We sell desktop robot arms to schools, laboratories and small workshops, directly and through dealers. Customers want a ready-made dual vacuum suction gripper that fits several of our arms.

1. Quantity: 3,000 a year. It is a middle-priced accessory, and cost counts in every piece.
2. It lifts 250 g from above by a smooth, dry face of at least 90 x 25 mm, with a safety factor of 2, while the arm accelerates at 2 m/s².
3. It takes up 3 mm of height error, pressing on the part with no more than 8 N, and follows faces that lean up to 5°.
4. What the arm carries weighs at most 100 g, is at most 100 mm long without any hose, and reaches at most 60 mm beyond the flange.
5. The flange takes construction-toy friction pins: nine 4.8 mm holes, three by three, 8 mm apart. It is a disc up to 45 mm across. Outside that disc, 12 mm behind its face is free.
6. Anything that need not ride on the arm may stand on the table, within 60 x 80 x 42 mm and up to 500 mm from the head.
7. There is no compressed air. The arm's base gives 5 V and never more than 1 A; working power is at most 3.5 W.
8. Some arms have a four-pin HY 2.0 port: ground, 5 V, G2 (low to release), G5 (low to grip). Others have a three-pin 2.5 mm port of the 5268 type: ground, 5 V and one signal. Both must work.
9. Grip and release each take less than 1 s.
10. Use is indoors at 10 to 35 °C, with suction on for up to half the time.
11. It survives a fall from a 0.75 m table. A sideways push of 20 N on one cup's tip leaves no lasting bend.
12. It opens for repair without damage, and worn parts change with ordinary tools.
13. The maker has machining, sheet-metal work, printing and assembly in house, and regular suppliers for moulding, casting, rubber, springs, plating, electronics and catalogue parts.

## Design

**What one pick asks for**

The pull needed is 2 x 0.25 x (9.81 + 2) = 5.9 N, or 3 N a cup. A 5° lean along the line of the cups also puts one cup lower than the other. The other load cases are a 20 N push on a lip, a fall, and a motor start on a 1 A supply.

**Head: reaching an uneven part gently**

1. *Bellows cups, 20 mm across and 60 mm apart.* They span 80 x 20 mm, inside the smallest face. Flat cups would pull harder, but at 5° they would leave 60 x tan 5° = 5.2 mm to the stems alone, which slide 4 mm. Bellows share that travel and let the lip lean. I count only the narrowest bore of the bellows, 11.8 mm: at 50 kPa it gives 109 mm² x 0.05 = 5.45 N, or 10.9 N for two. The 5.9 N needs only about 27 kPa.

2. *Sprung stems with 4 mm of stroke.* On fixed stems the arm would push hard as soon as the bellows were folded flat. The spring has 0.5 mm wire, 2.5 active coils and a rate of about 0.31 N/mm. Free it is 13 mm long and fitted 7.6 mm, so it gives 1.7 N at rest and 2.9 N at full stroke. With the weight of two 23 g holders, 0.45 N, the cups press with 6.3 N at most. The rest force also lifts a holder when the cups point up.

3. *Plain brass guides.* A 5.94 mm shank runs in a reamed 6 mm bore about 14.5 mm long. The lip can wander about 0.2 mm, which a soft cup does not notice, so ball guides would add cost for nothing. A collar landing in the bush stops the stem inward. An M5 lock nut, tightened on the stem's own shoulder, stops it outward. Stroke therefore comes from turned lengths and needs no setting.

4. *Air ports between slide and cup.* Each stem's hexagon is cross-drilled for M5 fittings, and a 3.5 mm bore leads to the cup. The slide needs no seal. One hose feeds the first stem, a link hose feeds the second, and a screw closes the last port.

5. *Plate of 1 mm hard-rolled 301 stainless.* A 20 N push at the lip acts 41.8 mm from the plate's middle: 836 N mm. Across the screw holes 14.6 mm of width is left, so the stress is 836 / (14.6 x 1² / 6) = 344 MPa. The holes' notch at most doubles that, to 690 MPa. Soft stainless would stay bent; the hard-rolled strip, which yields near 965 MPa when full-hard, springs back.

6. *Round ABS mount between the bush nuts.* It is 39 mm across, and the nuts' corners clear it by at least 2.4 mm. The pin grid is turned 45°, because unturned its corner holes would run into the plate screws. Nylon was the alternative, but 0.7% of swelling would move the outer holes 0.16 mm over 22.6 mm. The stem tails pass behind the flange's face by 5 mm, and by 9 mm when pressed. They stay 25 mm from its axis, outside the 45 mm disc.

**Where the vacuum is made**

7. *Pump on the table.* With no compressed air, an ejector is out. Pump (58 g) and valve (15 g) on the head would raise it from about 83 g to 156 g, over the limit. So the head is passive and hangs on 650 mm of 3 x 5 mm silicone hose, which leaves about 140 mm for bends at 500 mm.

8. *Bought diaphragm pump, 2 L/min and -50 kPa.* Hose and cups hold about 10 mL. I estimate a secure grip in under half a second, motor run-up included. The motor gives 6.7 mN m an ampere: 3 mN m at its running 0.45 A, and 4.7 mN m at the board's 0.7 A limit.

9. *Bought vent valve, shut without current.* Outside air pushes its tip off the 2.8 mm seat with up to 0.3 N, which its spring has to hold; the solenoid pulls with 1.5 N against that spring. A pump that merely stops would let go slowly.

10. *A board that limits current.* At rest the motor alone would take more than twice its running current. The board holds it to 0.7 A, and folds the current back if the pump stalls. The model has the board and its sockets, but not yet this circuit. On three-pin arms it opens the vent for 1.2 s when the single signal is released.

**Packing the box**

11. *Pump lying down.* It is 58.5 mm long, so upright it would break the 42 mm height limit. The valve lies beside it and the board stands on edge behind the front windows. The box is 52 x 72 x 37 mm.

12. *Foam instead of clamps.* Two 6 mm bands round the motor are squeezed from 1.5 to 1 mm between the shell's cradles and the lid's saddles. They damp the pump and leave 19 of the can's 31 mm bare for cooling. Ribs 0.6 mm off the pump's ends catch it in a fall. Left running in a hot room, the motor could overheat foam and ABS, so a thermal switch, glued to the bare part of the can, breaks its current at 80 °C, give or take 5 °C. That is no lower than the hottest run I estimate, 75 °C, and under the foam's 90 °C. The shell touches only the foam and stays cooler.

13. *Snapped lid.* Screws would add pieces and driving time. Four arms 11 mm long and 1.2 mm thick at the root bend 0.6 mm: strain 1.5 x 1.2 x 0.6 / 11² = 0.9%, which ABS springs back from. Thin blades pushed up through the left floor windows free that side.

14. *Hoses and leads.* A tee joins the main hose to pump and valve. These inner tubes have a 2.5 mm bore and a thicker wall, against kinking in tight bends. A fork on the lid pinches the main hose, so a pull goes into the wall. Pump and valve leads plug into the board.

**Making**

- Shell, lid, mount: injection-moulded ABS. Whether the tools pay at 3,000 a year is to be costed. Walls are 2 mm with 1° of draft, and most ribs are 1.2 to 1.3 mm at the root.
- Stem, bush: turned from brass hexagon bar, nickel-plated.
- Plate: laser-cut and tumbled.
- Cup: compression-moulded silicone, parted behind the lip.
- Spring: coiled stainless wire.
- Foam wraps and valve pads: die-cut self-adhesive polyurethane.
- Board: etched FR4 with soldered parts.
- Bought: pump, thermal switch, valve, tee, hoses, barbs, O-rings, nuts, screws, connectors, label, cables to the arm, friction pins.

**Assembly and service**

1. Pad, valve and second pad go into the shell.
2. Glue the thermal switch to the motor with heat-conducting silicone, solder it into the motor's black lead, wrap the motor and join pump, tee and tubes on the bench. Hook the tee into the hose hole and swing the set down.
3. Push the free tube onto the valve and the main hose onto the tee. Slide in the board, plug in the leads, test for leaks, then fit lid and label.
4. Put sealed fittings into the stems and join them with the link hose.
5. Screw plate to mount; fit bushes, nuts and springs. Pass the stems through, tighten the lock nuts, push on the cups and connect the main hose.
6. Pack the gripper with nine friction pins and a 500 mm cable for each port.

For service, cups pull off by hand and each stem comes out once its hoses and one M5 nut are off.

**Check against the brief**

- Quantity: met; 3,000 a year is 12 a working day, little for these processes. Cost: not shown; tools, bought parts and labour are to be priced before release.
- 250 g: met on paper, 10.9 N against 5.9 N with both cups sealed.
- 3 mm and 8 N: met on a level face, 4 mm and 6.3 N. 5° lean: not shown. With the 3 mm, one cup must yield 8.2 mm, 4.2 mm of it in the bellows; their force there is to be measured, and cup or stroke changed if the head then presses with over 8 N.
- Head: about 83 g, or 85 g with nine friction pins of some 0.2 g, and 94 g of the 100 g with the whole main hose; to be weighed. Size met: 85 of 100 mm over the outer barb, 54.3 of 60 mm to the lips.
- Flange: pattern met, nine 4.8 mm holes 8 mm apart, and clearance met, 9 of 12 mm; nine friction pins are packed with the gripper, and their grip is to be tested.
- Box: met, 52 x 72 x 37 mm of 60 x 80 x 42 mm, without its hose. Reach: met, 650 mm of hose for 500 mm.
- Power: not shown. Pump and valve take (0.45 + 0.22) x 5 = 3.35 W of 3.5 W, and the board's own draw is still to be added. If the sum is over, the board must not run both at once. Peak current: estimated 0.96 A of 1 A, to be tested.
- Both ports: sockets provided, and a cable for each port is packed; to be tested on the arms. Cables and friction pins make the gripper ready-made, and add to its cost. The model does not yet have them.
- Grip and release times: to be tested.
- Heat: I estimate up to 75 °C at the motor at 60% duty in a 40 °C room; to be tested. At half the time and 35 °C the same rise gives 35 + 35 x 50 / 60 = 64 °C. Whether the thermal switch saves foam and ABS with the pump left on is to be tested before release. If it trips, a held part may drop; the board needs a warning lamp or buzzer, which it doesn't have yet.
- Fall: to be tested. 20 N push: the plate holds, 690 against 965 MPa; the flange pins are to be tested.
- Repair: cups, stems and plugged leads come apart; opening the lid without damage is to be tested.
- Maker: in house or with regular suppliers, except the die-cut foam, whose source is to be found.

**Trade-offs, and what stays open**

- The cups share one line, so a leak at one weakens both.
- No sensor tells the arm that it has a grip, and the vacuum decays if power fails, so a part may drop. Whether a vacuum switch and a check valve must go in is still to be asked of the buyer.
- There is no intake filter, but the brief doesn't promise clean parts: one must go into the main hose.
- Only the hoses keep the stems from turning, and only its screws locate the plate.
- The shell is thicker at the snap ledges and may show slight sinks there.

design.py (build123d, millimetres) builds the pieces and their assembly, and ends with product, the parts list, where each made piece names the folder of its shop programs. Its other words: bodies: what moves as one, the first standing still; joins: how the copies of a body hold; joints: a tree, each at 0 in the pose drawn; after: joints that move first; loose: taken away before the rest moves; stops: copies that meet at the end of a range; followers: pushed along until they touch; springs: their two ends; cables: drawn only; order: each copy with the way it comes from, and how far; show: about six seconds of the product at work; tube: a soft hose that may be pinched shut; pushed: stays until it is moved on; slings: cloth or cord fast to two bodies; bends: pressed aside as the other moves; part_of: the larger machine; in_place: wound, tied or threaded where it sits; limbs: a latch, tab or flap that bends as part of its piece; yearly: how many are made in a year; spec: the ratings, loads, sizes and flows of such a product; turn: leaves its place by turning; drives: what moves each axis; tools: tool points with their payload. Part 1 of 2:

FILE: design.py
"""Dual-cup vacuum gripper for desktop arms: a passive head, a pump box and the hose between them."""

from math import asin, atan2, cos, degrees, hypot, radians, sin, tan

from build123d import *


# ---- Shell, lid and mount are injection moulded in self-coloured ABS.
DRAFT, RIB_DRAFT, SHUT_OFF = 1, 0.5, 3  # on walls, on ribs, and where steel shuts on steel
WALL, CORNER_R, ROOT_R = 2, 0.5, 0.3
RIB_T, FLOOR_RIB_T = 1.2, 1.3  # at the root: behind a face that shows, and on the box's floor

# ---- Head. X joins the cups, Z points to the lips, z = 0 is the face between plate and mount.
CUP_PITCH = 60  # the round mount lies between both bush nuts
STROKE = 4
PLATE_W, PLATE_T = 20, 1  # hard-rolled, so that a hand's push on one cup leaves no set
PLATE_BUSH_HOLE, PLATE_SCREW_HOLE = 10.4, 2.7
SCREW_PITCH_X, SCREW_PITCH_Y = 22, 13
SCREW_D, SCREW_L, SCREW_HEAD_D, SCREW_HEAD_H = 2.2, 9.5, 4.2, 1.8
MOUNT_D, MOUNT_H, MOUNT_EDGE = 39, 12, 1  # the rim is drafted toward the arm
PILOT_D, PILOT_END_D, PILOT_DEPTH = 1.85, 1.65, 9.5  # drafted, for the thread-forming screws
PIN_GRID, PIN_GRID_TURN = 8, 45  # LEGO Technic pin holes, as in the arm's flange
PIN_D, PIN_MOUTH_D, PIN_MOUTH_DEPTH = 4.8, 6.2, 0.8
PIN_GRIP, SLEEVE_D = 7, 7  # the pin's bead clicks in behind the end of its sleeve
PIN_WAIST, PIN_END_D = (PIN_MOUTH_DEPTH + PIN_GRIP) / 2, 4.9  # each hole is drafted both ways from its waist
BOSS_D, BOSS_TIE_T = 4.8, 2.2

BUSH_D, BUSH_PITCH, BUSH_L = 10, 1, 12  # M10 x 1, and its length below the plate
BUSH_AF, BUSH_HEAD_H = 12, 3
# Class 6g after plating: the tool's flat, this deep, leaves a pitch diameter of 9.27 (limits 9.21 to 9.32).
THREAD_DEPTH, THREAD_ROOT = 0.67, 0.15  # only the length of the bush's thread that stands in the open is drawn
BUSH_BORE, STEM_PLAY = 6, 0.06  # reamed and greased
BUSH_PILOT, BUSH_RELIEF_D, BUSH_RELIEF_W = 0.5, 8.6, 0.8
BUSH_RECESS_D = 8  # takes the stem's collar at the end of the stroke
NUT_AF, NUT_H = 14, 3.5
LOCK_AF, LOCK_H, LOCK_HEX_H, LOCK_CROWN_D, LOCK_CROWN_R = 8, 5, 3, 7.4, 0.8  # DIN 985 M5
LOCK_RIM_D, LOCK_RIM_T = 5.6, 0.3  # the crown's rim, rolled over the nylon ring

M5, M5_PITCH, M5_RELIEF_D, M5_RELIEF_W = 5, 0.8, 3.9, 1.2
M5_CHAMFER, BUSH_CHAMFER, EDGE, HEX_CHAMFER, HEX_FACE_IN = 0.5, 0.7, 0.3, 40, 0.1
STEM_D = BUSH_BORE - STEM_PLAY
# The shank runs through the bush. The lock nut is tightened on its shoulder with 1 N m, which fixes stroke and lip height.
SHANK_EDGE = 0.1
CENTRE_DEPTH = 1.3  # 60 degree centre hole in the tail
COLLAR_D, COLLAR_H = 7.6, 4.2
STEM_AF, STEM_HEAD_H, STEM_CORNER_D = 12, 8, 13.6
SPRING_D, SPRING_WIRE, SPRING_GAP, SPRING_COILS = 9.4, 0.5, 7, 2.5
SPRING_FREE, SPRING_SEAT_D, SPRING_SEAT_DEPTH = 13, 10, 0.6
SPIGOT_D, SPIGOT_NECK, SPIGOT_RIDGE_D, SPIGOT_LAND, SPIGOT_TIP_D, SPIGOT_L = 7.6, 4, 9.6, 1, 6.6, 7.5
STEM_AIR_D = 3.5
OPEN_THREAD_Z = -NUT_H - BUSH_PITCH / 2
SHANK_Z = -BUSH_L
TAIL_Z = SHANK_Z - LOCK_H
BUSH_TOP = PLATE_T + BUSH_HEAD_H
SEAT_Z = BUSH_TOP - SPRING_SEAT_DEPTH
HEX_Z = BUSH_TOP + SPRING_GAP
SPRING_FITTED = HEX_Z - SEAT_Z
PORT_Z = HEX_Z + STEM_HEAD_H / 2
CUP_Z = HEX_Z + STEM_HEAD_H
BUSH_RECESS_DEPTH = STROKE - (SPRING_GAP - COLLAR_H)

# Barbs and blanking screw are tightened metal to metal on the stem with 1 N m. A recess under each head squeezes its O-ring by 20%.
SEAL_BORE, SEAL_CORD, GLAND_D, GLAND_DEPTH = 4.5, 1, 6.6, 0.8
PORT_THREAD_L, PORT_MOUTH_D = 5, 5.2
PLUG_D, PLUG_H, PLUG_RIM_H, PLUG_KEY = 8.8, 3.4, 1.2, 3
BARB_COLLAR_D, BARB_COLLAR_H, BARB_AF, BARB_HEX_H, BARB_TURN = 7.6, 1.1, 7, 1.4, 20
BARB_RIDGES, BARB_STEP, BARB_RIDGE_D, BARB_ROOT_D, BARB_BORE = 3, 2.2, 5, 4.2, 2.5
BARB_LAND, BARB_GROOVE = 0.3, 0.6
PORT_X = STEM_AF / 2
BARB_HEAD_H = BARB_COLLAR_H + BARB_HEX_H
HOSE_X = PORT_X + BARB_HEAD_H
BARB_L = BARB_RIDGES * BARB_STEP

CUP_D, CUP_H, CUP_WAIST_D, CUP_NECK_D, CUP_NECK_H, CUP_BEAD_D = 20, 23.3, 13.2, 15, 9, 14.4
CUP_FOLDS, CUP_WAISTS, CUP_LIP_T = (11.3, 17.2), (14.3, 20.1), 0.5
CUP_TILT = 10  # how far the bellows let the lip lean
CUP_STRETCH = 0.6  # of the neck's bore on the spigot

# ---- Silicone hose. A cuff is an end as it lies stretched over a barb: bore, outside, length on the barb, whole length, ribs that the ridges raise.
HOSE_D, HOSE_BORE = 5, 3
TUBE_BORE, TUBE_BEND = 2.5, 7.5  # the thicker wall keeps the bends inside the box from kinking
NOZZLE_D, NOZZLE_ROOT_D, NOZZLE_BORE, NOZZLE_L = 4, 3.4, 2, 5  # on tee, pump and valve
BARB_CUFF_L, NOZZLE_CUFF_L = BARB_L + 1.6, NOZZLE_L + 0.6
BARB_CUFF = (4.5, 6.6, BARB_L, BARB_CUFF_L, BARB_RIDGES - 1)
NOZZLE_CUFF = (3.5, 5.5, NOZZLE_L, NOZZLE_CUFF_L, 0)

# ---- Pump box
BOX_W, BOX_L, BOX_H, BOX_R = 52, 72, 37, 7.5
LID_T, LID_INSET, LID_LEAN, LID_EDGE = 2, 0.15, 8, 0.3
RIM_Z = BOX_H - LID_T
FIT = 0.3  # play a side at the root of moulded guides
LIP_T, LIP_H, LIP_GAP, LEAD_IN = 1.2, 2.5, 1.5, 0.4
POCKET_H, WEB_H, WEB_TIE_H, CHEEK_L, GROOVE_H, FORK_L = 9, 17, 6, 1.8, 1.2, 5
FRONT_RIB_T, FRONT_RIB_L, BACKSTOP_L = 1.5, 1.2, 5
# Four tapered snap arms with square ledges hold the lid against the 20 N of foam and hose.
# The shell's ledges are cored through windows in its floor. Two blades, pushed up through the left ones, free that side; the lid then swings off.
SNAP_W, SNAP_L, SNAP_ROOT_T, SNAP_TIP_T = 8, 11, 1.2, 0.9
SNAP_CATCH, SNAP_LAND, SNAP_NOSE, SNAP_PLAY = 0.6, 0.8, 1.8, 0.15
SNAP_Y, CRADLE_SNAP_Y = 20, 13.5  # the right rear window lies ahead of the motor's cradle
LEDGE_W, LEDGE_Z, LEDGE_CORE_T = 4.5, RIM_Z - SNAP_L + SNAP_PLAY, 2
LEDGE_ROOT_X = BOX_W / 2 - WALL - (RIM_Z - LEDGE_Z) * tan(radians(DRAFT))
SNAP_X = LEDGE_ROOT_X - FIT - SNAP_CATCH
SNAP_TIP_L = SNAP_L + SNAP_LAND + SNAP_NOSE
PRY_W, PRY_H = 8, 0.8  # notch in the rear rim
SOCKET_X = -9.2
GROVE_Z, GROVE_WINDOW = 10, (6, 13.5)
BUS_Z, BUS_WINDOW = 24, (5.6, 10.7)
CHANNEL_W, CHANNEL_Z, CHANNEL_PLAY = 6.2, 3, 0.2  # behind the windows
LABEL_X, LABEL_Z, LABEL_W, LABEL_H, LABEL_T = -14.5, 9.6, 3, 12.2, 0.1
AIR_Y, AIR_Z, HOSE_HOLE_D = 4, 18.5, 6.2

# ---- Inside the box
PUMP_X, PUMP_Y, PUMP_Z = 4, -7, 15.7  # the middle of the motor's front face
PUMP_ROOM = 1  # free round the pump, which only the foam touches
MOTOR_D, MOTOR_L, MOTOR_BOSS_D, MOTOR_BOSS_H, SHAFT_D = 24.4, 31, 6.4, 1.5, 2  # size 370
BEARING_D, BEARING_L, TAG_AT, TAG_L = 4.6, 2.5, 6.5, 2.5
PUMP_D, PUMP_HEAD_L, PUMP_EDGE, PUMP_CAP_D, PUMP_CAP_L, SPOUT_L = 27, 17, 2.5, 9, 6, 2
ECCENTRIC, BALL_D, BALL_Z, ROCKER_Z, ROCKER_PIN_D = 1, 3, 5, 10.6, 2
CELL_Y, CELL_D, CELL_STUD_D, DIAPHRAGM_Z, DIAPHRAGM_T, ARM_T = 6.6, 8.6, 1.6, 13.4, 0.6, 1.2
GALLERY_X, GALLERY_Z, GALLERY_W = 2.4, 15.5, 2.2  # inlet at +x, outlet at -x
INLET_Z = PUMP_HEAD_L + 3.4
# Microcellular polyurethane foam, good for 90 C, squeezed by a third. Two narrow bands leave 19 of the can's 31 bare, and it stays near 65 C.
FOAM_T, FOAM_W, FOAM_WRAP, FOAM_SQUEEZE, FOAM_SEAM = 1.5, 6, 350, 0.5, 25
CRADLE_R = MOTOR_D / 2 + FOAM_T - FOAM_SQUEEZE
CRADLE_PITCH, CRADLE_RIB_PITCH, CRADLE_Z, SADDLE_W, SADDLE_H = 24, 3.8, 16.5, 16, 8.5
HORN_Z, HORN_W, HORN_FOOT = 21, 2.5, 9
CRADLES_Y = [PUMP_Y + (MOTOR_L + side * CRADLE_PITCH) / 2 for side in (-1, 1)]
CRADLE_RIBS_Y = [y + side * CRADLE_RIB_PITCH / 2 for y in CRADLES_Y for side in (-1, 1)]
# A thermal switch lies on the bare can between the bands and opens before the foam suffers.
SWITCH_W, SWITCH_L, SWITCH_H, SWITCH_TAG_L, SWITCH_TAG_Z, SWITCH_TAG_PITCH = 6, 14, 3.5, 2, 2, 3
# Cradles and end stops reach above the pump's axis, so a fall throws it against the shell and not against the lid.
STOP_PITCH, STOP_GAP, REAR_STOP_W = 14, 0.6, 22
FRONT_STOPS_Z, REAR_STOP_Z, BUTTRESS_Z = (24, 13.4), 19.5, 17  # the lower front stop and the buttresses pass under the tubes
VALVE_W, VALVE_H, VALVE_L, VALVE_FRAME_T = 13, 15, 20, 1
# The valve lies between two foam pads, which keep its warmth and its click off the box.
PAD_L, PAD_FITTED = 12, FOAM_T - FOAM_SQUEEZE
VALVE_X, VALVE_Y, VALVE_Z = -16.7, 13, WALL + PAD_FITTED + VALVE_H / 2
VALVE_MID_Y, PRESSER_W, PRESSER_PITCH = VALVE_Y - VALVE_L / 2, 10, VALVE_W - VALVE_FRAME_T
VALVE_HEAD_D, VALVE_HEAD_L, VALVE_SEAT_Z, VALVE_PORT_Z, VALVE_LIFT = 9, 5, -2.8, -3, 0.8
VALVE_PIN_PITCH, VALVE_PIN_Z, VALVE_PIN_L = 5, 2, 1.7
PLUNGER_D, PLUNGER_L, PLUNGER_TIP_H, PLUNGER_POCKET = 4.4, 12, 1.2, 4.2
TEE_X, TEE_HUB, TEE_LIP, TEE_LIP_H, TEE_PLAY = 20.3, 2.2, 1, 1.3, 0.1
GRIP_D, GRIP_X, GRIP_T, GRIP_W, GRIP_LEG = 4.6, 23.6, 1.3, 8.6, 2.8  # the fork that pinches the main hose behind the tee's ridge
TEE_SEAT_X, TEE_SEAT_W = TEE_X - TEE_HUB - TEE_PLAY - TEE_LIP, 2 * (TEE_HUB - TEE_PLAY)
GRIP_WAY_X = GRIP_X + GRIP_T / 2 + TEE_PLAY
BOARD_L, BOARD_H, BOARD_T = 24, 30, 1.6
SOCKET_H, SOCKET_DEPTH, SOCKET_OVERHANG, LEG_BACK, LEG_L = 5, 7.8, 1, 0.8, 3.4
BOARD_X, BOARD_Y, BOARD_Z = SOCKET_X - SOCKET_H / 2, -21.2, WALL + BOARD_H / 2
BOARD_MID_X, BOARD_REAR_Y, SLOT_W = BOARD_X - BOARD_T / 2, BOARD_Y + BOARD_L / 2, BOARD_T + 2 * FIT
FORK_Z = WALL + BOARD_H - GROOVE_H - RIM_Z
GROVE_PINS, GROVE_PITCH, GROVE_W, GROVE_HOLE = 4, 2, 10.2, 0.8  # HY 2.0 (Grove)
BUS_PINS, BUS_PITCH, BUS_W, BUS_HOLE = 3, 2.5, 9.9, 0.9  # Molex 5268
PH_PITCH, PH_W, PH_H, PH_DEPTH, PH_HOLE, PH_PLUG_OUT = 2, 5.9, 4.8, 6, 0.75, 2.35  # JST PH
PUMP_LEAD_Z, VALVE_LEAD_Z, WIRE_D = 28.8, 22.6, 1.1  # the sockets' legs stand 1.5 clear of the pump
# Each socket's row of legs in the board's own frame: x toward the front wall, y up.
OUTER_ROW_X = BOARD_L / 2 + SOCKET_OVERHANG - SOCKET_DEPTH - LEG_BACK
INNER_ROW_X = -BOARD_L / 2 + PH_DEPTH + LEG_BACK
LEG_ROWS = {
    "J1": (OUTER_ROW_X, GROVE_Z - BOARD_Z, GROVE_PINS, GROVE_PITCH, GROVE_HOLE),
    "J2": (OUTER_ROW_X, BUS_Z - BOARD_Z, BUS_PINS, BUS_PITCH, BUS_HOLE),
    "J3": (INNER_ROW_X, PUMP_LEAD_Z - BOARD_Z, 2, PH_PITCH, PH_HOLE),
    "J4": (INNER_ROW_X, VALVE_LEAD_Z - BOARD_Z, 2, PH_PITCH, PH_HOLE),
}

HEAD_X, HEAD_Y, HEAD_YAW = 5.6, 1, -53
LIFT = 40
RIM_R = MOUNT_D / 2 - MOUNT_EDGE - (MOUNT_H - MOUNT_EDGE) * tan(radians(DRAFT))
RIM_OUT = RIM_R - (LOCK_CROWN_D / 2 - LOCK_CROWN_R)
RIM_UP = (BUSH_L + LOCK_H - LOCK_CROWN_R) - (MOUNT_H - MOUNT_EDGE)
LEAN = atan2(RIM_UP, RIM_OUT) - asin((MOUNT_EDGE - LOCK_CROWN_R) / hypot(RIM_OUT, RIM_UP))
HEAD_Z = BOX_H + RIM_R * sin(LEAN) + (MOUNT_H - MOUNT_EDGE) * cos(LEAN) + MOUNT_EDGE
BUSH_TURN, LOCK_TURN = 8, 20
HOSE_RUN = [(44, 4.7, 19.8), (55, 12, 19.4), (59, 30, 17), (54, 50, 12), (35, 76, 6), (15, 106, 6), (3, 136, 8), (-3, 166, 12), (3, 191, 18),
            (25, 200, 20), (49, 184, 19), (74, 146, 19.5), (104, 78, 23), (121, 4, 28), (113, -48, 36), (86, -66, 47.5), (57, -50, 61), (45, -40, 66)]

HEAD = Pos(HEAD_X, HEAD_Y, HEAD_Z) * Rot(0, 0, HEAD_YAW) * Rot(-degrees(LEAN), 0, 0)
HOLDERS = [HEAD * Pos(side * CUP_PITCH / 2, 0, 0) for side in (1, -1)]
PORTS = [holder * Pos(0, 0, PORT_Z) * Rot(0, side * 90, 0) for holder in HOLDERS for side in (1, -1)]
PUMP = Pos(PUMP_X, PUMP_Y, PUMP_Z) * Rot(90, 0, 0) * Rot(0, 0, degrees(atan2(AIR_Z - PUMP_Z, TEE_X - PUMP_X)))
SWITCH = PUMP * Pos(0, MOTOR_D / 2, (SWITCH_TAG_L - MOTOR_L) / 2) * Rot(-90, 0, 0)
VALVE = Pos(VALVE_X, VALVE_Y, VALVE_Z) * Rot(90, 0, 0)
BOARD = Plane((BOARD_X, BOARD_Y, BOARD_Z), x_dir=(0, -1, 0), z_dir=(-1, 0, 0)).location
LEAD_SOCKETS = [BOARD * Pos(*LEG_ROWS[ref][:2], BOARD_T) * Rot(0, 0, 90) for ref in ("J3", "J4")]
SNAPS = [Pos(0, y) * Rot(0, 0, turn) for turn, y in ((0, -SNAP_Y), (0, CRADLE_SNAP_Y), (180, -SNAP_Y), (180, SNAP_Y))]
UP = (Align.CENTER, Align.CENTER, Align.MIN)
DOWN = (Align.CENTER, Align.CENTER, Align.MAX)
AHEAD = (Align.CENTER, Align.MIN, Align.MIN)


def profile(points, plane=Plane.XZ):
    """A closed outline through (u, v) or (u, v, corner radius)."""
    with BuildSketch(plane) as outline:
        Polygon(*[p[:2] for p in points], align=None)
        for u, v, radius in (p for p in points if len(p) == 3):
            fillet(outline.vertices().sort_by_distance((u, v, 0))[0], radius)
    return outline.sketch


def hexagon(across_flats, z=0, turn=0):
    with BuildSketch(Plane.XY.offset(z)) as outline:
        RegularPolygon(across_flats / 2, 6, major_radius=False, rotation=turn)
    return outline.sketch


def hex_chamfer(across_flats, z, way):
    """The ring that a chamfer takes off a hexagon's face at z; way points into the hexagon."""
    r = across_flats / 2 - HEX_FACE_IN
    return profile([(r, z), (r + 2, z), (r + 2, z + way * 2 * tan(radians(HEX_CHAMFER)))])


def along(origin, way):
    """A plane whose v axis starts at origin and points along way, and that axis."""
    frame = Plane(origin, z_dir=way)
    return Plane(origin, x_dir=frame.x_dir, z_dir=-frame.y_dir), Axis(origin, way)


def nozzle(origin, way):
    """Section and axis of a moulded hose nozzle with one ridge."""
    plane, axis = along(origin, way)
    root, ridge = NOZZLE_ROOT_D / 2, NOZZLE_D / 2
    return profile([(0, -1), (root, -1), (root, 2), (ridge, 2), (ridge, 2.4), (root - 0.2, NOZZLE_L), (0, NOZZLE_L)], plane), axis


def cuff(origin, way, sizes, hose_bore=HOSE_BORE):
    """Section and axis of a hose's end on its barb."""
    plane, axis = along(origin, way)
    bore_d, outside_d, length, end, ribs = sizes
    bore, crest, hollow = bore_d / 2, outside_d / 2, outside_d / 2 - 0.2
    waves = [(r, (k + part) * BARB_STEP, 0.5) for k in range(ribs) for r, part in ((crest, 0.4), (hollow, 0.95))]
    return profile([(bore, 0), (hollow, 0), *waves, (crest, length - 1, 1.5), (HOSE_D / 2, end), (hose_bore / 2, end), (bore, length - 0.6)], plane), axis


def hose_section(origin, way, bore=HOSE_BORE):
    with BuildSketch(Plane(origin, z_dir=way)) as ring:
        Circle(HOSE_D / 2)
        Circle(bore / 2, mode=Mode.SUBTRACT)
    return ring.sketch


def arcs_through(points, first, last, steps=32):
    """A smooth run of tangent arcs, two to a step, along the points; first and last are its directions at the ends."""
    curve = Edge.make_spline([Vector(p) for p in points], [first, last], scale=False)
    points, ways = [curve @ (k / steps) for k in range(steps + 1)], [curve % (k / steps) for k in range(steps + 1)]
    arcs = []
    for p, q, t, u in zip(points, points[1:], ways, ways[1:]):
        ahead, spread = (q - p).dot(t + u), 2 * (1 - t.dot(u))
        leg = (q - p).length ** 2 / (ahead + (ahead ** 2 + spread * (q - p).length ** 2) ** 0.5)
        joint = (p + q + (t - u) * leg) / 2
        arcs += [Edge.make_tangent_arc(p, t, joint), Edge.make_tangent_arc(q, -u, joint)]
    return Wire(arcs)


def box_outline(inset, z):
    with BuildSketch(Plane.XY.offset(z)) as outline:
        RectangleRounded(BOX_W - 2 * inset, BOX_L - 2 * inset, BOX_R - inset)
    return outline.sketch


def notch(u, v, width, plane, way=1):
    """A drafted slot with a round end about (u, v), open upward (way 1) or downward (way -1)."""
    r, spread = width / 2, BOX_H * tan(radians(DRAFT))
    side, foot = r * cos(radians(DRAFT)), v - way * r * sin(radians(DRAFT))
    with BuildSketch(plane) as outline:
        with BuildLine():
            ThreePointArc((u - side, foot), (u, v - way * r), (u + side, foot))
            Polyline((u + side, foot), (u + side + spread, foot + way * BOX_H), (u - side - spread, foot + way * BOX_H), (u - side, foot))
        make_face()
    return outline.sketch


def rib(start, end, root_z, tip_z, thickness, lead_in=0):
    """A rib between two points of the plan, drafted all round from its root; lead_in chamfers its tip at the second point."""
    run = Vector(end) - Vector(start)
    with BuildPart() as web:
        with BuildSketch(Plane((*start, root_z), x_dir=run, z_dir=(0, 0, tip_z - root_z))):
            Rectangle(run.length, thickness, align=(Align.MIN, Align.CENTER))
        extrude(amount=abs(tip_z - root_z), taper=RIB_DRAFT)
        if lead_in:
            tip = web.faces().sort_by(Axis.Z, reverse=tip_z > root_z)[0]
            chamfer(tip.edges().sort_by(Axis((0, 0, 0), run))[-1], lead_in)
    return web.part


def floor_rib(start, end, top, thickness=FLOOR_RIB_T, lead_in=0):
    return rib(start, end, WALL, top, thickness, lead_in)


def lid_rib(start, end, tip_z, thickness=RIB_T, lead_in=0):
    return rib(start, end, 0, tip_z, thickness, lead_in)


def edges_at(piece, z):
    """The edges that lie flat at height z."""
    return piece.edges().filter_by(Plane.XY).filter_by_position(Axis.Z, z - 0.01, z + 0.01)


def wall_way(x, y, z, width, length):
    """A drafted way down from the shell's rim, of that width and length at its floor z."""
    spread = 2 * (RIM_Z - z) * tan(radians(RIB_DRAFT))
    with BuildPart() as way:
        with BuildSketch(Plane.XY.offset(RIM_Z)), Locations((x, y)):
            Rectangle(width + spread, length + spread)
        extrude(amount=z - RIM_Z, taper=RIB_DRAFT)
    return way.part


def gland():
    """The O-ring's recess under a fitting's head."""
    return profile([(M5_RELIEF_D / 2, 0), (GLAND_D / 2, 0), (GLAND_D / 2, GLAND_DEPTH), (M5_RELIEF_D / 2, GLAND_DEPTH)])


def port_thread():
    """A fitting's M5 thread and its relief."""
    r, relief = M5 / 2, M5_RELIEF_D / 2
    return profile([(0, -PORT_THREAD_L), (r - M5_CHAMFER, -PORT_THREAD_L), (r, M5_CHAMFER - PORT_THREAD_L), (r, -M5_RELIEF_W), (relief, -M5_RELIEF_W),
                    (relief, 0), (0, 0)])


def mouth(x, y, z, width, length):
    """The top of the lead-in of a pocket for a part of that width and length."""
    with BuildSketch(Plane.XY.offset(z)) as outline:
        with Locations((x, y)):
            Rectangle(width + 2 * (FIT + LEAD_IN), length + 2 * (FIT + LEAD_IN))
    return outline.sketch


def drafted(z):
    """How far the box's walls stand in at height z."""
    return (RIM_Z - z) * tan(radians(DRAFT))


def row(count, pitch):
    return [(k - (count - 1) / 2) * pitch for k in range(count)]


# ---- Pieces of the head

def make_plate():
    with BuildPart() as plate:
        with BuildSketch():
            SlotCenterToCenter(CUP_PITCH, PLATE_W)
            with GridLocations(CUP_PITCH, 0, 2, 1):
                Circle(PLATE_BUSH_HOLE / 2, mode=Mode.SUBTRACT)
            with GridLocations(SCREW_PITCH_X, SCREW_PITCH_Y, 2, 2):
                Circle(PLATE_SCREW_HOLE / 2, mode=Mode.SUBTRACT)
        extrude(amount=PLATE_T)
    return plate.part


def pin_places():
    return [(Rot(0, 0, PIN_GRID_TURN) * Pos(u, v)).position for u in row(3, PIN_GRID) for v in row(3, PIN_GRID)]


def mount_outside():
    r = MOUNT_D / 2
    return profile([(0, 0), (r, 0, MOUNT_EDGE), (r - MOUNT_H * tan(radians(DRAFT)), -MOUNT_H, MOUNT_EDGE), (0, -MOUNT_H)])


def pin_entry():
    """A pin hole from its mouth to its waist."""
    r = PIN_MOUTH_D / 2
    with BuildPart() as entry:
        revolve(profile([(0, 0), (r + PIN_MOUTH_DEPTH * tan(radians(DRAFT)), 0), (r, PIN_MOUTH_DEPTH), (PIN_END_D / 2, PIN_MOUTH_DEPTH),
                         (PIN_D / 2, PIN_WAIST), (0, PIN_WAIST)]), Axis.Z)
    return entry.part


def make_mount():
    inside, floor, sleeve_z = MOUNT_D / 2 - WALL, WALL - MOUNT_H, PIN_GRIP - MOUNT_H
    rim, corner_pin = inside + WALL / 2, hypot(PIN_GRID, PIN_GRID)
    spoke = rib((corner_pin, 0), (rim, 0), floor, sleeve_z, RIB_T)
    with BuildPart() as mount:
        revolve(mount_outside(), Axis.Z)
        # Cored from the plate's side to an even wall
        revolve(profile([(0, 0), (inside, 0), (inside + floor * tan(radians(DRAFT)), floor), (0, floor)]), Axis.Z, mode=Mode.SUBTRACT)
        # A sleeve for each pin and a boss for each screw, ribbed to each other and to the rim
        with BuildSketch(Plane.XY.offset(floor)), Locations(*pin_places()):
            Circle(SLEEVE_D / 2)
        extrude(amount=sleeve_z - floor, taper=DRAFT)
        with BuildSketch(Plane.XY.offset(floor)), GridLocations(SCREW_PITCH_X, SCREW_PITCH_Y, 2, 2):
            Circle(BOSS_D / 2)
        extrude(amount=-floor, taper=DRAFT)
        with PolarLocations(0, 4):
            add(spoke)
        for u in (1, -1):
            for v in (1, -1):
                pin, boss = (u * corner_pin / 2, v * corner_pin / 2), (u * SCREW_PITCH_X / 2, v * SCREW_PITCH_Y / 2)
                add(rib(pin, (0, 0), floor, sleeve_z, RIB_T))
                add(rib(pin, (0, v * corner_pin), floor, sleeve_z, RIB_T))
                add(rib(boss, (u * corner_pin, 0), floor, sleeve_z, BOSS_TIE_T))
                add(rib(boss, Vector(boss).normalized() * rim, floor, -MOUNT_EDGE, RIB_T))
        fillet(edges_at(mount, floor), ROOT_R)
        with Locations(Pos(0, 0, -MOUNT_H)), Locations(*pin_places()):
            add(pin_entry(), mode=Mode.SUBTRACT)
            with Locations((0, 0, PIN_WAIST)):
                Cone(PIN_D / 2, PIN_END_D / 2, PIN_GRIP - PIN_WAIST, align=UP, mode=Mode.SUBTRACT)
        with GridLocations(SCREW_PITCH_X, SCREW_PITCH_Y, 2, 2):
            Cone(PILOT_END_D / 2, PILOT_D / 2, PILOT_DEPTH, align=DOWN, mode=Mode.SUBTRACT)
            Cone(PILOT_END_D / 2, PILOT_END_D / 2 + LEAD_IN, LEAD_IN, align=DOWN, mode=Mode.SUBTRACT)
    return mount.part


def make_plate_screw():
    r, head = SCREW_D / 2, SCREW_HEAD_D / 2
    with BuildPart() as screw:
        revolve(profile([(0, -SCREW_L), (0.2, -SCREW_L), (r, 1.8 - SCREW_L), (r, 0), (head, 0), (head, SCREW_HEAD_H, 0.9), (0, SCREW_HEAD_H)]), Axis.Z)
        with Locations((0, 0, SCREW_HEAD_H)):
            for turn in (0, 90):
                Box(2.2, 0.5, 1.1, rotation=(0, 0, turn), align=DOWN, mode=Mode.SUBTRACT)
    return screw.part


def thread_turn(z):
    """One turn of the groove of the bush's thread, from height z."""
    r, root = BUSH_D / 2 + 0.03, BUSH_D / 2 - THREAD_DEPTH
    half = THREAD_ROOT / 2 + (r - root) * tan(radians(30))
    with BuildPart() as turn:
        with BuildLine() as lead:
            Helix(BUSH_PITCH, BUSH_PITCH, r, center=(0, 0, z))
        sweep(profile([(root, z - THREAD_ROOT / 2), (r, z - half), (r, z + half), (root, z + THREAD_ROOT / 2)]), lead.line, is_frenet=True)
    return turn.part


def make_bush():
    r, bore, relief, recess, seat = BUSH_D / 2, BUSH_BORE / 2, BUSH_RELIEF_D / 2, BUSH_RECESS_D / 2, SPRING_SEAT_D / 2
    relief_top, floor = PLATE_T - BUSH_PILOT, BUSH_TOP - BUSH_RECESS_DEPTH
    relief_end = relief_top - BUSH_RELIEF_W
    with BuildPart() as bush:
        extrude(hexagon(BUSH_AF, PLATE_T), BUSH_HEAD_H)
        revolve(profile([(0, PLATE_T), (r, PLATE_T), (r, relief_top), (relief, relief_top), (relief, relief_end), (r, relief_end),
                         (r, BUSH_CHAMFER - BUSH_L), (r - BUSH_CHAMFER, -BUSH_L), (0, -BUSH_L)]), Axis.Z)
        revolve(profile([(0, BUSH_TOP), (seat, BUSH_TOP), (seat, SEAT_Z), (recess, SEAT_Z), (recess, floor), (bore + EDGE, floor),
                         (bore, floor - EDGE), (bore, -BUSH_L), (0, -BUSH_L)]), Axis.Z, mode=Mode.SUBTRACT)
        groove = thread_turn(OPEN_THREAD_Z - BUSH_PITCH)
        for k in range(round((BUSH_L + OPEN_THREAD_Z) / BUSH_PITCH) + 1):
            add(Pos(0, 0, -k * BUSH_PITCH) * groove, mode=Mode.SUBTRACT)
    return bush.part


def make_bush_nut():
    with BuildPart() as nut:
        extrude(hexagon(NUT_AF), NUT_H)
        revolve(hex_chamfer(NUT_AF, 0, 1), Axis.Z, mode=Mode.SUBTRACT)
        revolve(hex_chamfer(NUT_AF, NUT_H, -1), Axis.Z, mode=Mode.SUBTRACT)
        Hole(BUSH_D / 2)
    return nut.part


def make_lock_nut():
    crown, rim, ring = LOCK_CROWN_D / 2, LOCK_RIM_D / 2, LOCK_H - LOCK_RIM_T
    with BuildPart() as nut:
        extrude(hexagon(LOCK_AF), LOCK_HEX_H)
        revolve(hex_chamfer(LOCK_AF, 0, 1), Axis.Z, mode=Mode.SUBTRACT)
        revolve(hex_chamfer(LOCK_AF, LOCK_HEX_H, -1), Axis.Z, mode=Mode.SUBTRACT)
        revolve(profile([(0, LOCK_HEX_H), (crown, LOCK_HEX_H), (crown, LOCK_H, LOCK_CROWN_R), (rim, LOCK_H), (rim, ring), (0, ring)]), Axis.Z)
        Hole(M5 / 2)
    return nut.part


def make_stem():
    tail, relief, shank, collar = M5 / 2, M5_RELIEF_D / 2, STEM_D / 2, COLLAR_D / 2
    neck, ridge = SPIGOT_D / 2, SPIGOT_RIDGE_D / 2
    end, collar_z, ridge_z = TAIL_Z, HEX_Z - COLLAR_H, CUP_Z + SPIGOT_NECK
    with BuildPart() as stem:
        extrude(hexagon(STEM_AF, HEX_Z), STEM_HEAD_H)
        Cylinder(STEM_CORNER_D / 2, CUP_Z, align=UP, mode=Mode.INTERSECT)
        revolve(hex_chamfer(STEM_AF, HEX_Z, 1), Axis.Z, mode=Mode.SUBTRACT)
        revolve(hex_chamfer(STEM_AF, CUP_Z, -1), Axis.Z, mode=Mode.SUBTRACT)
        revolve(profile([(0, end + CENTRE_DEPTH), (CENTRE_DEPTH * tan(radians(30)), end), (tail - M5_CHAMFER, end), (tail, end + M5_CHAMFER),
                         (tail, SHANK_Z - M5_RELIEF_W), (relief, SHANK_Z - M5_RELIEF_W), (relief, SHANK_Z), (shank - SHANK_EDGE, SHANK_Z),
                         (shank, SHANK_Z + SHANK_EDGE), (shank, collar_z), (collar - EDGE, collar_z), (collar, collar_z + EDGE),
                         (collar, HEX_Z), (0, HEX_Z)]), Axis.Z)
        revolve(profile([(0, CUP_Z), (neck, CUP_Z), (neck, ridge_z), (ridge, ridge_z), (ridge, ridge_z + SPIGOT_LAND),
                         (SPIGOT_TIP_D / 2, CUP_Z + SPIGOT_L), (0, CUP_Z + SPIGOT_L)]), Axis.Z)
        with Locations(*[Pos(0, side * PORT_X, PORT_Z) * Rot(-side * 90, 0, 0) for side in (1, -1)]):
            CounterSinkHole(M5 / 2, PORT_MOUTH_D / 2, STEM_AF, 90)
        with Locations((0, 0, PORT_Z)):
            Cylinder(STEM_AIR_D / 2, STEM_HEAD_H + SPIGOT_L, align=UP, mode=Mode.SUBTRACT)
    return stem.part


def make_spring():
    with BuildPart() as spring:
        Cylinder(SPRING_D / 2, SPRING_FITTED, align=UP)
        Hole(SPRING_D / 2 - SPRING_WIRE)
    return spring.part


def make_barb():
    root, ridge = BARB_ROOT_D / 2, BARB_RIDGE_D / 2
    starts = [BARB_HEAD_H + k * BARB_STEP for k in range(BARB_RIDGES)]
    teeth = [p for z in starts for p in ((root, z), (root, z + BARB_GROOVE), (ridge, z + BARB_GROOVE), (ridge, z + BARB_GROOVE + BARB_LAND))]
    with BuildPart() as barb:
        extrude(hexagon(BARB_AF, BARB_COLLAR_H), BARB_HEX_H)
        revolve(hex_chamfer(BARB_AF, BARB_HEAD_H, -1), Axis.Z, mode=Mode.SUBTRACT)
        Cylinder(BARB_COLLAR_D / 2, BARB_COLLAR_H, align=UP)
        revolve(port_thread(), Axis.Z)
        revolve(gland(), Axis.Z, mode=Mode.SUBTRACT)
        revolve(profile([(0, BARB_HEAD_H), *teeth, (root, BARB_HEAD_H + BARB_L), (0, BARB_HEAD_H + BARB_L)]), Axis.Z)
        Hole(BARB_BORE / 2)
    return barb.part


def make_port_seal():
    with BuildPart() as seal:
        Torus((SEAL_BORE + SEAL_CORD) / 2, SEAL_CORD / 2)
    return seal.part


def make_blanking_screw():
    head = PLUG_D / 2
    with BuildPart() as screw:
        with BuildSketch(Plane.XZ):
            with BuildLine():
                Polyline((2.1, PLUG_H), (0, PLUG_H), (0, 0), (head, 0), (head, PLUG_RIM_H))
                RadiusArc((head, PLUG_RIM_H), (2.1, PLUG_H), -4.5)
            make_face()
        revolve(axis=Axis.Z)
        revolve(port_thread(), Axis.Z)
        revolve(gland(), Axis.Z, mode=Mode.SUBTRACT)
        extrude(hexagon(PLUG_KEY, PLUG_H, 20), -1.6, mode=Mode.SUBTRACT)
    return screw.part


def cup_outside():
    """The cup's outer line, from its seat to its lip."""
    r, waist, neck, bead = CUP_D / 2, CUP_WAIST_D / 2, CUP_NECK_D / 2, CUP_BEAD_D / 2
    return [(bead - 0.6, 0, 0.8), (bead + 0.2, 1.9, 2), (bead - 0.4, 3.5, 0.4), (neck, 4.3, 1), (neck, CUP_NECK_H, 0.3),
            (r, CUP_FOLDS[0] - 1.2, 1.3), (r, CUP_FOLDS[0] + 0.9, 1.3), (waist - 0.4, CUP_WAISTS[0], 0.5),
            (r + 0.1, CUP_FOLDS[1] - 0.9, 1.4), (r + 0.1, CUP_FOLDS[1] + 0.9, 1.4), (waist - 0.3, CUP_WAISTS[1], 0.5), (r, CUP_H - CUP_LIP_T), (r, CUP_H)]


def cup_inside():
    """The cup's inner line, from its lip to its seat."""
    r, waist = CUP_D / 2, CUP_WAIST_D / 2
    neck, ridge = (SPIGOT_D - CUP_STRETCH) / 2, (SPIGOT_RIDGE_D - CUP_STRETCH) / 2
    return [(r - 0.6, CUP_H), (waist - 1.7, CUP_WAISTS[1], 1.2), (r - 0.3, CUP_FOLDS[1], 0.8), (waist - 1.8, CUP_WAISTS[0], 1.2),
            (r - 0.4, CUP_FOLDS[0], 0.8), (ridge, CUP_NECK_H + 0.4, 0.5), (ridge, SPIGOT_NECK), (neck, SPIGOT_NECK), (neck, 0.5), (neck + 0.5, 0)]


def make_cup():
    with BuildPart() as cup:
        revolve(profile(cup_outside() + cup_inside()), Axis.Z)
    return cup.part


# ---- Hoses

def make_link_hose():
    length = CUP_PITCH - 2 * HOSE_X
    with BuildPart() as hose:
        revolve(*cuff((0, 0, 0), (0, 0, 1), BARB_CUFF))
        extrude(hose_section((0, 0, BARB_CUFF_L), (0, 0, 1)), length - 2 * BARB_CUFF_L)
        revolve(*cuff((0, 0, length), (0, 0, -1), BARB_CUFF))
    return hose.part


def make_main_hose():
    tee, out = Vector(TEE_X + TEE_HUB, AIR_Y, AIR_Z), Vector(1, 0, 0)
    barb, back = (PORTS[0] * Pos(0, 0, HOSE_X)).position, Plane(PORTS[0]).z_dir
    start, end = tee + out * NOZZLE_CUFF_L, barb + back * BARB_CUFF_L
    with BuildPart() as hose:
        sweep(hose_section(start, out), arcs_through([start, *HOSE_RUN, end], out, -back))
        revolve(*cuff(tee, out, NOZZLE_CUFF))
        revolve(*cuff(barb, back, BARB_CUFF))
    return hose.part


def make_pump_tube():
    """From the tee forward and round to the pump's inlet."""
    tee, inlet, out = Vector(TEE_X, AIR_Y - TEE_HUB, AIR_Z), (PUMP * Pos(PUMP_CAP_D / 2, 0, INLET_Z)).position, Plane(PUMP).x_dir
    start, end = tee - Vector(0, NOZZLE_CUFF_L, 0), inlet + out * NOZZLE_CUFF_L
    with BuildPart() as tube:
        with BuildLine() as run:
            straight = Line(start, (TEE_X, end.Y + (start - end).dot(out), AIR_Z))
            TangentArc(straight @ 1, end, tangent=(0, -1, 0))
        sweep(hose_section(start, (0, -1, 0), TUBE_BORE), run.line)
        revolve(*cuff(tee, (0, -1, 0), NOZZLE_CUFF, TUBE_BORE))
        revolve(*cuff(inlet, out, NOZZLE_CUFF, TUBE_BORE))
    return tube.part


def make_valve_tube():
    """From the tee back, up across behind the motor, forward and down onto the valve."""
    tee, port = Vector(TEE_X, AIR_Y + TEE_HUB, AIR_Z), (VALVE * Pos(0, VALVE_HEAD_D / 2, VALVE_PORT_Z)).position
    start, end = tee + Vector(0, NOZZLE_CUFF_L, 0), port + Vector(0, 0, NOZZLE_CUFF_L)
    top, back = end + Vector(0, TUBE_BEND, TUBE_BEND), Vector(0, TUBE_BEND, 0)
    across = Vector(top.X - start.X, 0, top.Z - start.Z).normalized()
    with BuildPart() as tube:
        with BuildLine() as run:
            straight = Line(start, (start.X, top.Y, start.Z))
            first = TangentArc(straight @ 1, straight @ 1 + across * TUBE_BEND + back, tangent=(0, 1, 0))
            behind = Line(first @ 1, top - across * TUBE_BEND + back)
            TangentArc(behind @ 1, top, tangent=across)
            TangentArc(top, end, tangent=(0, -1, 0))
        sweep(hose_section(start, (0, 1, 0), TUBE_BORE), run.line)
        revolve(*cuff(tee, (0, 1, 0), NOZZLE_CUFF, TUBE_BORE))
        revolve(*cuff(port, (0, 0, 1), NOZZLE_CUFF, TUBE_BORE))
    return tube.part


def make_tee():
    with BuildPart() as tee:
        Box(2 * TEE_HUB, 2 * TEE_HUB, 2 * TEE_HUB)
        fillet(tee.edges(), EDGE)
        for way in (Vector(1, 0, 0), Vector(0, 1, 0), Vector(0, -1, 0)):
            revolve(*nozzle(way * TEE_HUB, way))
        Cylinder(NOZZLE_BORE / 2, 2 * (TEE_HUB + NOZZLE_L), rotation=(90, 0, 0), mode=Mode.SUBTRACT)
        Cylinder(NOZZLE_BORE / 2 - 0.05, TEE_HUB + NOZZLE_L, rotation=(0, 90, 0), align=UP, mode=Mode.SUBTRACT)
    return tee.part


# ---- Pump box

def socket_windows():
    with BuildSketch(Plane.XZ.offset(BOX_L / 2)) as outline:
        for z, size in ((GROVE_Z, GROVE_WINDOW), (BUS_Z, BUS_WINDOW)):
            with Locations((SOCKET_X, z)):
                RectangleRounded(*size, 0.3)
    return outline.sketch


def socket_channel():
    return wall_way(SOCKET_X, BOARD_Y - BOARD_L / 2 - SOCKET_OVERHANG - CHANNEL_PLAY + WALL / 2, CHANNEL_Z, CHANNEL_W, WALL)


def fork_way():
    return wall_way(GRIP_WAY_X - WALL / 2, AIR_Y, AIR_Z - HOSE_HOLE_D / 2 - FIT, WALL, GRIP_W + 2 * FIT)


def ledge():
    """The ramped ledge that a snap arm hooks under, on the right wall and about y = 0."""
    wall, land_z = LEDGE_ROOT_X + WALL / 2, LEDGE_Z + SNAP_LAND
    top = land_z + (wall - SNAP_X) * SNAP_NOSE / (SNAP_CATCH + FIT)
    with BuildPart() as catch:
        extrude(profile([(wall, LEDGE_Z), (SNAP_X, LEDGE_Z), (SNAP_X, land_z), (wall, top)]), LEDGE_W, both=True)
        add(rib((SNAP_X, 0), (BOX_W / 2, 0), LEDGE_Z, RIM_Z, LEDGE_W), mode=Mode.INTERSECT)
    return catch.part


def ledge_window():
    """The way from that ledge down through the floor."""
    shut, back, half = LEDGE_Z * tan(radians(SHUT_OFF)), LEDGE_ROOT_X - LEDGE_CORE_T, LEDGE_W / 2
    with BuildPart() as window:
        extrude(profile([(back - shut, 0), (LEDGE_ROOT_X + LEDGE_Z * tan(radians(RIB_DRAFT)), 0), (LEDGE_ROOT_X, LEDGE_Z), (back, LEDGE_Z)]),
                LEDGE_W, both=True)
        extrude(profile([(-half - shut, 0), (half + shut, 0), (half, LEDGE_Z), (-half, LEDGE_Z)], Plane.YZ), BOX_W, both=True, mode=Mode.INTERSECT)
    return window.part


def pry_notch():
    with BuildPart() as pry:
        with BuildSketch(Plane.XY.offset(RIM_Z)), Locations((0, BOX_L / 2)):
            Rectangle(PRY_W, WALL)
        extrude(amount=-PRY_H, taper=SHUT_OFF)
    return pry.part

def make_shell():
    side_wall, end_wall, half = (BOX_W - WALL) / 2, (BOX_L - WALL) / 2, FLOOR_RIB_T / 2
    nose, tail = PUMP_Y - PUMP_HEAD_L - STOP_GAP, PUMP_Y + MOTOR_L + STOP_GAP
    pocket_x, pocket_y, pocket_z = VALVE_X + VALVE_W / 2 + FIT + half, VALVE_Y + FIT + half, WALL + POCKET_H
    left, seat_z, lip_x = PUMP_X - CRADLE_R, AIR_Z - TEE_HUB, TEE_SEAT_X + TEE_LIP / 2
    board_front, web_y, web_z = BOARD_Y - BOARD_L / 2, BOARD_REAR_Y + FIT + half, WALL + WEB_H
    with BuildPart() as shell:
        extrude(box_outline(0, RIM_Z), -RIM_Z, taper=DRAFT)
        extrude(box_outline(WALL, RIM_Z), WALL - RIM_Z, taper=DRAFT, mode=Mode.SUBTRACT)
        # Two cradles of two ribs each for the wrapped motor, grooved for the tubes; the front one stops short beside the valve
        for y in CRADLE_RIBS_Y:
            add(floor_rib((PUMP_X - half, y), (side_wall, y), CRADLE_Z))
        for y in CRADLE_RIBS_Y[:2]:
            add(floor_rib((pocket_x, y), (PUMP_X, y), pocket_z))
        for y, foot in zip(CRADLE_RIBS_Y[2:], (HORN_W, HORN_FOOT)):
            add(floor_rib((left - foot, y), (PUMP_X, y), HORN_Z))
        along_motor = Plane.XZ.offset(-PUMP_Y)
        extrude(notch(PUMP_X, PUMP_Z, 2 * CRADLE_R, along_motor), -MOTOR_L, mode=Mode.SUBTRACT)
        extrude(notch(TEE_X, AIR_Z, NOZZLE_CUFF[1] + FIT, along_motor), -MOTOR_L, mode=Mode.SUBTRACT)
        extrude(mouth(PUMP_X, CRADLES_Y[1], HORN_Z, 2 * CRADLE_R, FOAM_W), -LEAD_IN - FIT, taper=45, mode=Mode.SUBTRACT)
        # Two ribs stop the pump's head; a buttressed wall, notched for the bearing's boss, stops the motor
        add(floor_rib((PUMP_X, tail + FLOOR_RIB_T), (PUMP_X, tail), REAR_STOP_Z, REAR_STOP_W, LEAD_IN))
        extrude(notch(PUMP_X, PUMP_Z, MOTOR_BOSS_D + 2 * PUMP_ROOM, Plane.XZ.offset(-tail)), -FLOOR_RIB_T, mode=Mode.SUBTRACT)
        for x, top in zip(row(2, STOP_PITCH), FRONT_STOPS_Z):
            add(floor_rib((PUMP_X + x, -end_wall), (PUMP_X + x, nose), top, lead_in=LEAD_IN))
            add(floor_rib((PUMP_X + x, tail + half), (PUMP_X + x, end_wall), BUTTRESS_Z))
        # The valve's pocket, between the left wall, the board's web and two walls of its own
        add(floor_rib((pocket_x, CRADLE_RIBS_Y[0] - half), (pocket_x, pocket_y + half), pocket_z))
        add(floor_rib((-side_wall, pocket_y), (pocket_x, pocket_y), pocket_z))
        extrude(notch(VALVE_X, VALVE_Z, VALVE_HEAD_D + 4 * FIT, Plane.XZ.offset(-pocket_y)), half, both=True, mode=Mode.SUBTRACT)
        extrude(mouth(VALVE_X + LEAD_IN, VALVE_MID_Y + LEAD_IN, pocket_z, VALVE_W - 2 * LEAD_IN, VALVE_L - 2 * LEAD_IN), -LEAD_IN, taper=45,
                mode=Mode.SUBTRACT)
        # The tee's seat, whose lip takes the push when the main hose goes on, and a way in the wall for the lid's fork
        add(fork_way(), mode=Mode.SUBTRACT)
        add(floor_rib((lip_x - half, AIR_Y), (lip_x + half, AIR_Y), seat_z + TEE_LIP_H, TEE_SEAT_W, EDGE))
        add(floor_rib((lip_x, AIR_Y), (GRIP_WAY_X, AIR_Y), seat_z, lead_in=WALL))
        # The board slides down between the web's cheeks and along a front rib into a groove; the web is tied to the valve's pocket
        add(floor_rib((-side_wall, web_y), (BOARD_MID_X + SLOT_W / 2 + FLOOR_RIB_T, web_y), web_z))
        add(floor_rib((BOARD_MID_X, web_y), (pocket_x, web_y), WALL + WEB_TIE_H))
        add(floor_rib((pocket_x, web_y - half), (pocket_x, CRADLE_RIBS_Y[0]), WALL + WEB_TIE_H))
        for x in row(2, SLOT_W + FLOOR_RIB_T):
            add(floor_rib((BOARD_MID_X + x, BOARD_REAR_Y - CHEEK_L), (BOARD_MID_X + x, web_y), web_z))
            add(floor_rib((BOARD_MID_X + x, -end_wall), (BOARD_MID_X + x, web_y), WALL + GROOVE_H))
        guide_x = BOARD_MID_X - (SLOT_W + FRONT_RIB_T) / 2
        add(floor_rib((guide_x, -end_wall), (guide_x, board_front + FRONT_RIB_L), WALL + BOARD_H - 1, FRONT_RIB_T))
        extrude(mouth(BOARD_MID_X, BOARD_REAR_Y - CHEEK_L, web_z, BOARD_T + FIT, 2 * CHEEK_L + FIT), -LEAD_IN - FIT, taper=45, mode=Mode.SUBTRACT)
        # Walls and ribs are rounded into the floor, which is then cleared for the board's edge and hollowed under the pump's head
        fillet(edges_at(shell, WALL), CORNER_R)
        with Locations((BOARD_MID_X, BOARD_Y, WALL)):
            Box(BOARD_T + FIT, BOARD_L + FIT, GROOVE_H, align=UP, mode=Mode.SUBTRACT)
        with BuildSketch(Plane.XZ.offset(-nose)), Locations((PUMP_X, PUMP_Z)):
            Circle(PUMP_D / 2 + PUMP_ROOM)
            Rectangle(STOP_PITCH, BOX_H, mode=Mode.INTERSECT)
        extrude(amount=-PUMP_HEAD_L - 2 * STOP_GAP, mode=Mode.SUBTRACT)
        # A channel lets the sockets slide down close behind their windows
        add(socket_channel(), mode=Mode.SUBTRACT)
        extrude(socket_windows(), -WALL, taper=DRAFT, mode=Mode.SUBTRACT)
        with Locations((side_wall, AIR_Y, AIR_Z)):
            Cylinder(HOSE_HOLE_D / 2, WALL, rotation=(0, 90, 0), mode=Mode.SUBTRACT)
        # Ledges for the lid's snaps, each over its window, and a notch to lift the lid by
        with Locations(*SNAPS):
            add(ledge())
            add(ledge_window(), mode=Mode.SUBTRACT)
        add(pry_notch(), mode=Mode.SUBTRACT)
    return shell.part


def snap_arm():
    """One of the lid's arms, on the right and about y = 0."""
    arm, crest = SNAP_X - FIT, SNAP_X + SNAP_CATCH
    back = arm - SNAP_ROOT_T
    with BuildPart() as snap:
        extrude(profile([(back - 1, 0), (back - 1, 1), (arm + 1, 1), (arm + 1, 0), (arm, 0, ROOT_R), (arm, -SNAP_L), (crest, -SNAP_L),
                         (crest, -SNAP_L - SNAP_LAND), (arm, -SNAP_TIP_L), (arm - SNAP_TIP_T, -SNAP_TIP_L), (back, 0, ROOT_R)]), SNAP_W, both=True)
        add(rib((0, 0), (BOX_W / 2, 0), LID_T, -SNAP_TIP_L - LID_T, SNAP_W), mode=Mode.INTERSECT)
    return snap.part


def rooted(web):
    """A rib of the lid, with its root rounded into a slice of the lid."""
    with BuildPart() as rounded:
        extrude(box_outline(WALL / 2, 0), LID_T / 2)
        add(web)
        underside = rounded.faces().filter_by(lambda face: face.inner_wires())[0]
        fillet(underside.inner_wires()[0].edges(), ROOT_R)
    return rounded.part


def tee_post():
    """The lid's post, which shuts the tee in its seat, and its fork, which pinches the main hose on the nozzle and leads a pull into the wall."""
    hose_z, post_x = AIR_Z - RIM_Z, TEE_SEAT_X + TEE_LIP / 2
    hub_z = hose_z + TEE_HUB + TEE_PLAY
    with BuildPart() as post:
        add(lid_rib((GRIP_X, AIR_Y - GRIP_W / 2), (GRIP_X, AIR_Y + GRIP_W / 2), hose_z - GRIP_LEG, GRIP_T))
        with BuildSketch(Plane.YZ.offset(GRIP_X)):
            add(notch(AIR_Y, hose_z, GRIP_D, Plane.XY, -1))
            with Locations((AIR_Y, hose_z - GRIP_LEG)):
                Trapezoid(GRIP_D + 4 * LEAD_IN, GRIP_LEG / 2, 55, align=(Align.CENTER, Align.MIN))
        extrude(amount=GRIP_T / 2, both=True, mode=Mode.SUBTRACT)
        add(lid_rib((post_x - RIB_T / 2, AIR_Y), (post_x + RIB_T / 2, AIR_Y), hub_z - TEE_LIP_H, TEE_SEAT_W, EDGE))
        add(lid_rib((post_x, AIR_Y), (GRIP_X, AIR_Y), hub_z, lead_in=GRIP_T))
    return post.part


def board_fork():
    """The lid's fork over the board's top edge."""
    y, prongs = BOARD_Y - 1, [BOARD_MID_X + x for x in row(2, SLOT_W + RIB_T)]
    with BuildPart() as fork:
        add(lid_rib((prongs[0], y), (prongs[1], y), WALL + BOARD_H + FIT - RIM_Z))
        for x in prongs:
            add(lid_rib((x, y - FORK_L / 2), (x, y + FORK_L / 2), FORK_Z))
        extrude(mouth(BOARD_MID_X, y, FORK_Z, BOARD_T, FORK_L), LEAD_IN, taper=45, mode=Mode.SUBTRACT)
    return fork.part


def make_lid():
    """z = 0 lies on the shell's rim."""
    lip_x, open_from, backstop_y = BOX_W / 2 - WALL - FIT - LIP_T / 2, VALVE_MID_Y - PRESSER_W / 2 - LIP_GAP, BOARD_REAR_Y + FIT
    with BuildPart() as lid:
        extrude(box_outline(LID_INSET, 0), LID_T, taper=LID_LEAN)
        fillet(lid.edges().group_by(Axis.Z)[-1], LID_EDGE)
        # Locating lip, cut back round four snap arms, the valve's legs and the hose's fork
        extrude(box_outline(WALL + FIT, 0), -LIP_H, taper=DRAFT)
        chamfer(lid.edges().group_by(Axis.Z)[0], LEAD_IN)
        extrude(box_outline(WALL + FIT + LIP_T, -LIP_H), LIP_H, taper=DRAFT, mode=Mode.SUBTRACT)
        fillet(lid.edges(Select.LAST).group_by(Axis.Z)[-1], ROOT_R)
        with BuildSketch(Plane.XY.offset(-LIP_H)):
            with Locations(*SNAPS), Locations((lip_x, 0)):
                Rectangle(2 * LIP_T, SNAP_W + 2 * LIP_GAP)
            with Locations((0, open_from)), GridLocations(2 * lip_x, 0, 2, 1):
                Rectangle(2 * LIP_T, SNAP_Y - SNAP_W / 2 - open_from, align=(Align.CENTER, Align.MIN))
        extrude(amount=LIP_H, taper=DRAFT, mode=Mode.SUBTRACT)
        with Locations(*SNAPS):
            add(snap_arm())
        # Two saddles of two ribs each press the wrapped motor into its cradles
        for y in CRADLE_RIBS_Y:
            add(rooted(lid_rib((PUMP_X - SADDLE_W / 2, y), (PUMP_X + SADDLE_W / 2, y), -SADDLE_H)))
        with Locations((PUMP_X, PUMP_Y + MOTOR_L / 2, PUMP_Z - RIM_Z)):
            Cylinder(CRADLE_R, MOTOR_L, rotation=(90, 0, 0), mode=Mode.SUBTRACT)
        # Two legs, one over each side of the valve's open frame, press it between its pads; the leads pass between them
        pad_z = VALVE_Z + VALVE_H / 2 + PAD_FITTED - RIM_Z
        for x in row(2, PRESSER_PITCH):
            add(rooted(lid_rib((VALVE_X + x, VALVE_MID_Y - PRESSER_W / 2), (VALVE_X + x, VALVE_MID_Y + PRESSER_W / 2), pad_z)))
        # Holders for tee, hose and board; a rib behind the board's top corner takes the push of a plug
        add(rooted(tee_post()))
        add(rooted(board_fork()))
        add(rooted(lid_rib((BOARD_MID_X, backstop_y + BACKSTOP_L), (BOARD_MID_X, backstop_y), FORK_Z - GROOVE_H, lead_in=2 * LEAD_IN)))
    return lid.part


def make_pin_label():
    with BuildPart() as label:
        with BuildSketch():
            RectangleRounded(LABEL_W, LABEL_H, 0.3)
        extrude(amount=LABEL_T)
    return label.part


def make_foam_wrap():
    r = MOTOR_D / 2
    with BuildPart() as wrap:
        revolve(profile([(r, -FOAM_W / 2), (r + FOAM_T, -FOAM_W / 2), (r + FOAM_T, FOAM_W / 2), (r, FOAM_W / 2)]), Axis.Z, FOAM_WRAP)
    return wrap.part


def make_valve_pad():
    with BuildPart() as pad:
        with BuildSketch():
            Rectangle(VALVE_W, PAD_L)
        extrude(amount=FOAM_T)
    return pad.part


def make_thermal_switch():
    """It lies along the can, whose crown is at z = 0; the heat-conducting silicone that fills the curve under it is drawn with it."""
    with BuildPart() as switch:
        with Locations((0, 0, -0.5)):
            Box(SWITCH_W, SWITCH_L, SWITCH_H + 0.5, align=UP)
        with Locations((0, 0, -MOTOR_D / 2)):
            Cylinder(MOTOR_D / 2, 2 * SWITCH_L, rotation=(90, 0, 0), mode=Mode.SUBTRACT)
        with Locations(*[(x, SWITCH_L / 2, SWITCH_TAG_Z) for x in row(2, SWITCH_TAG_PITCH)]):
            Box(1, SWITCH_TAG_L, 0.4, align=AHEAD)
    return switch.part


# ---- Bought diaphragm pump: z = 0 is the motor's front face, the ports lie toward +z

def make_pump_motor():
    r, boss, seat, rear = MOTOR_D / 2, MOTOR_BOSS_D / 2, BEARING_D / 2, -MOTOR_L
    with BuildPart() as motor:
        revolve(profile([(0, rear - MOTOR_BOSS_H), (boss, rear - MOTOR_BOSS_H, 0.5), (boss, rear), (r, rear, 0.5), (r, 0, 1), (boss, 0),
                         (boss, MOTOR_BOSS_H), (seat, MOTOR_BOSS_H), (seat, -1), (r - 0.8, -1), (r - 0.8, -5), (8.8, -5), (8.8, -23),
                         (r - 0.8, -23), (r - 0.8, rear + 1.5), (seat, rear + 1.5), (seat, rear - 1), (0, rear - 1)]), Axis.Z)
        with Locations(*[(side * TAG_AT, TAG_AT, rear) for side in (1, -1)]):
            Box(2, 0.4, TAG_L, align=DOWN)
    return motor.part


def make_pump_bearing():
    with BuildPart() as bearing:
        Cylinder(BEARING_D / 2, BEARING_L, align=UP)
        Hole(SHAFT_D / 2 + 0.02)
    return bearing.part


def make_pump_rotor():
    """Armature, commutator, shaft and the eccentric with its ball."""
    r, rear = SHAFT_D / 2, -MOTOR_L
    with BuildPart() as rotor:
        revolve(profile([(0, rear - 0.8), (r, rear - 0.8), (r, rear + 1.6), (2, rear + 1.6), (2.5, rear + 3), (2.5, -24), (6.5, -24), (6.5, -22),
                         (8.4, -22), (8.4, -6), (6.5, -6), (6.5, -4), (2, -4), (2, -1.1), (r, -1.1), (r, 1.7), (2.8, 1.7), (2.8, 3), (0, 3)]), Axis.Z)
        with Locations((0, 0, -14)), PolarLocations(7, 3):
            Box(4, 2, 21, mode=Mode.SUBTRACT)
        with Locations((ECCENTRIC, 0, BALL_Z)):
            Cylinder(0.7, BALL_Z - 2, align=DOWN)
            Sphere(BALL_D / 2)
    return rotor.part
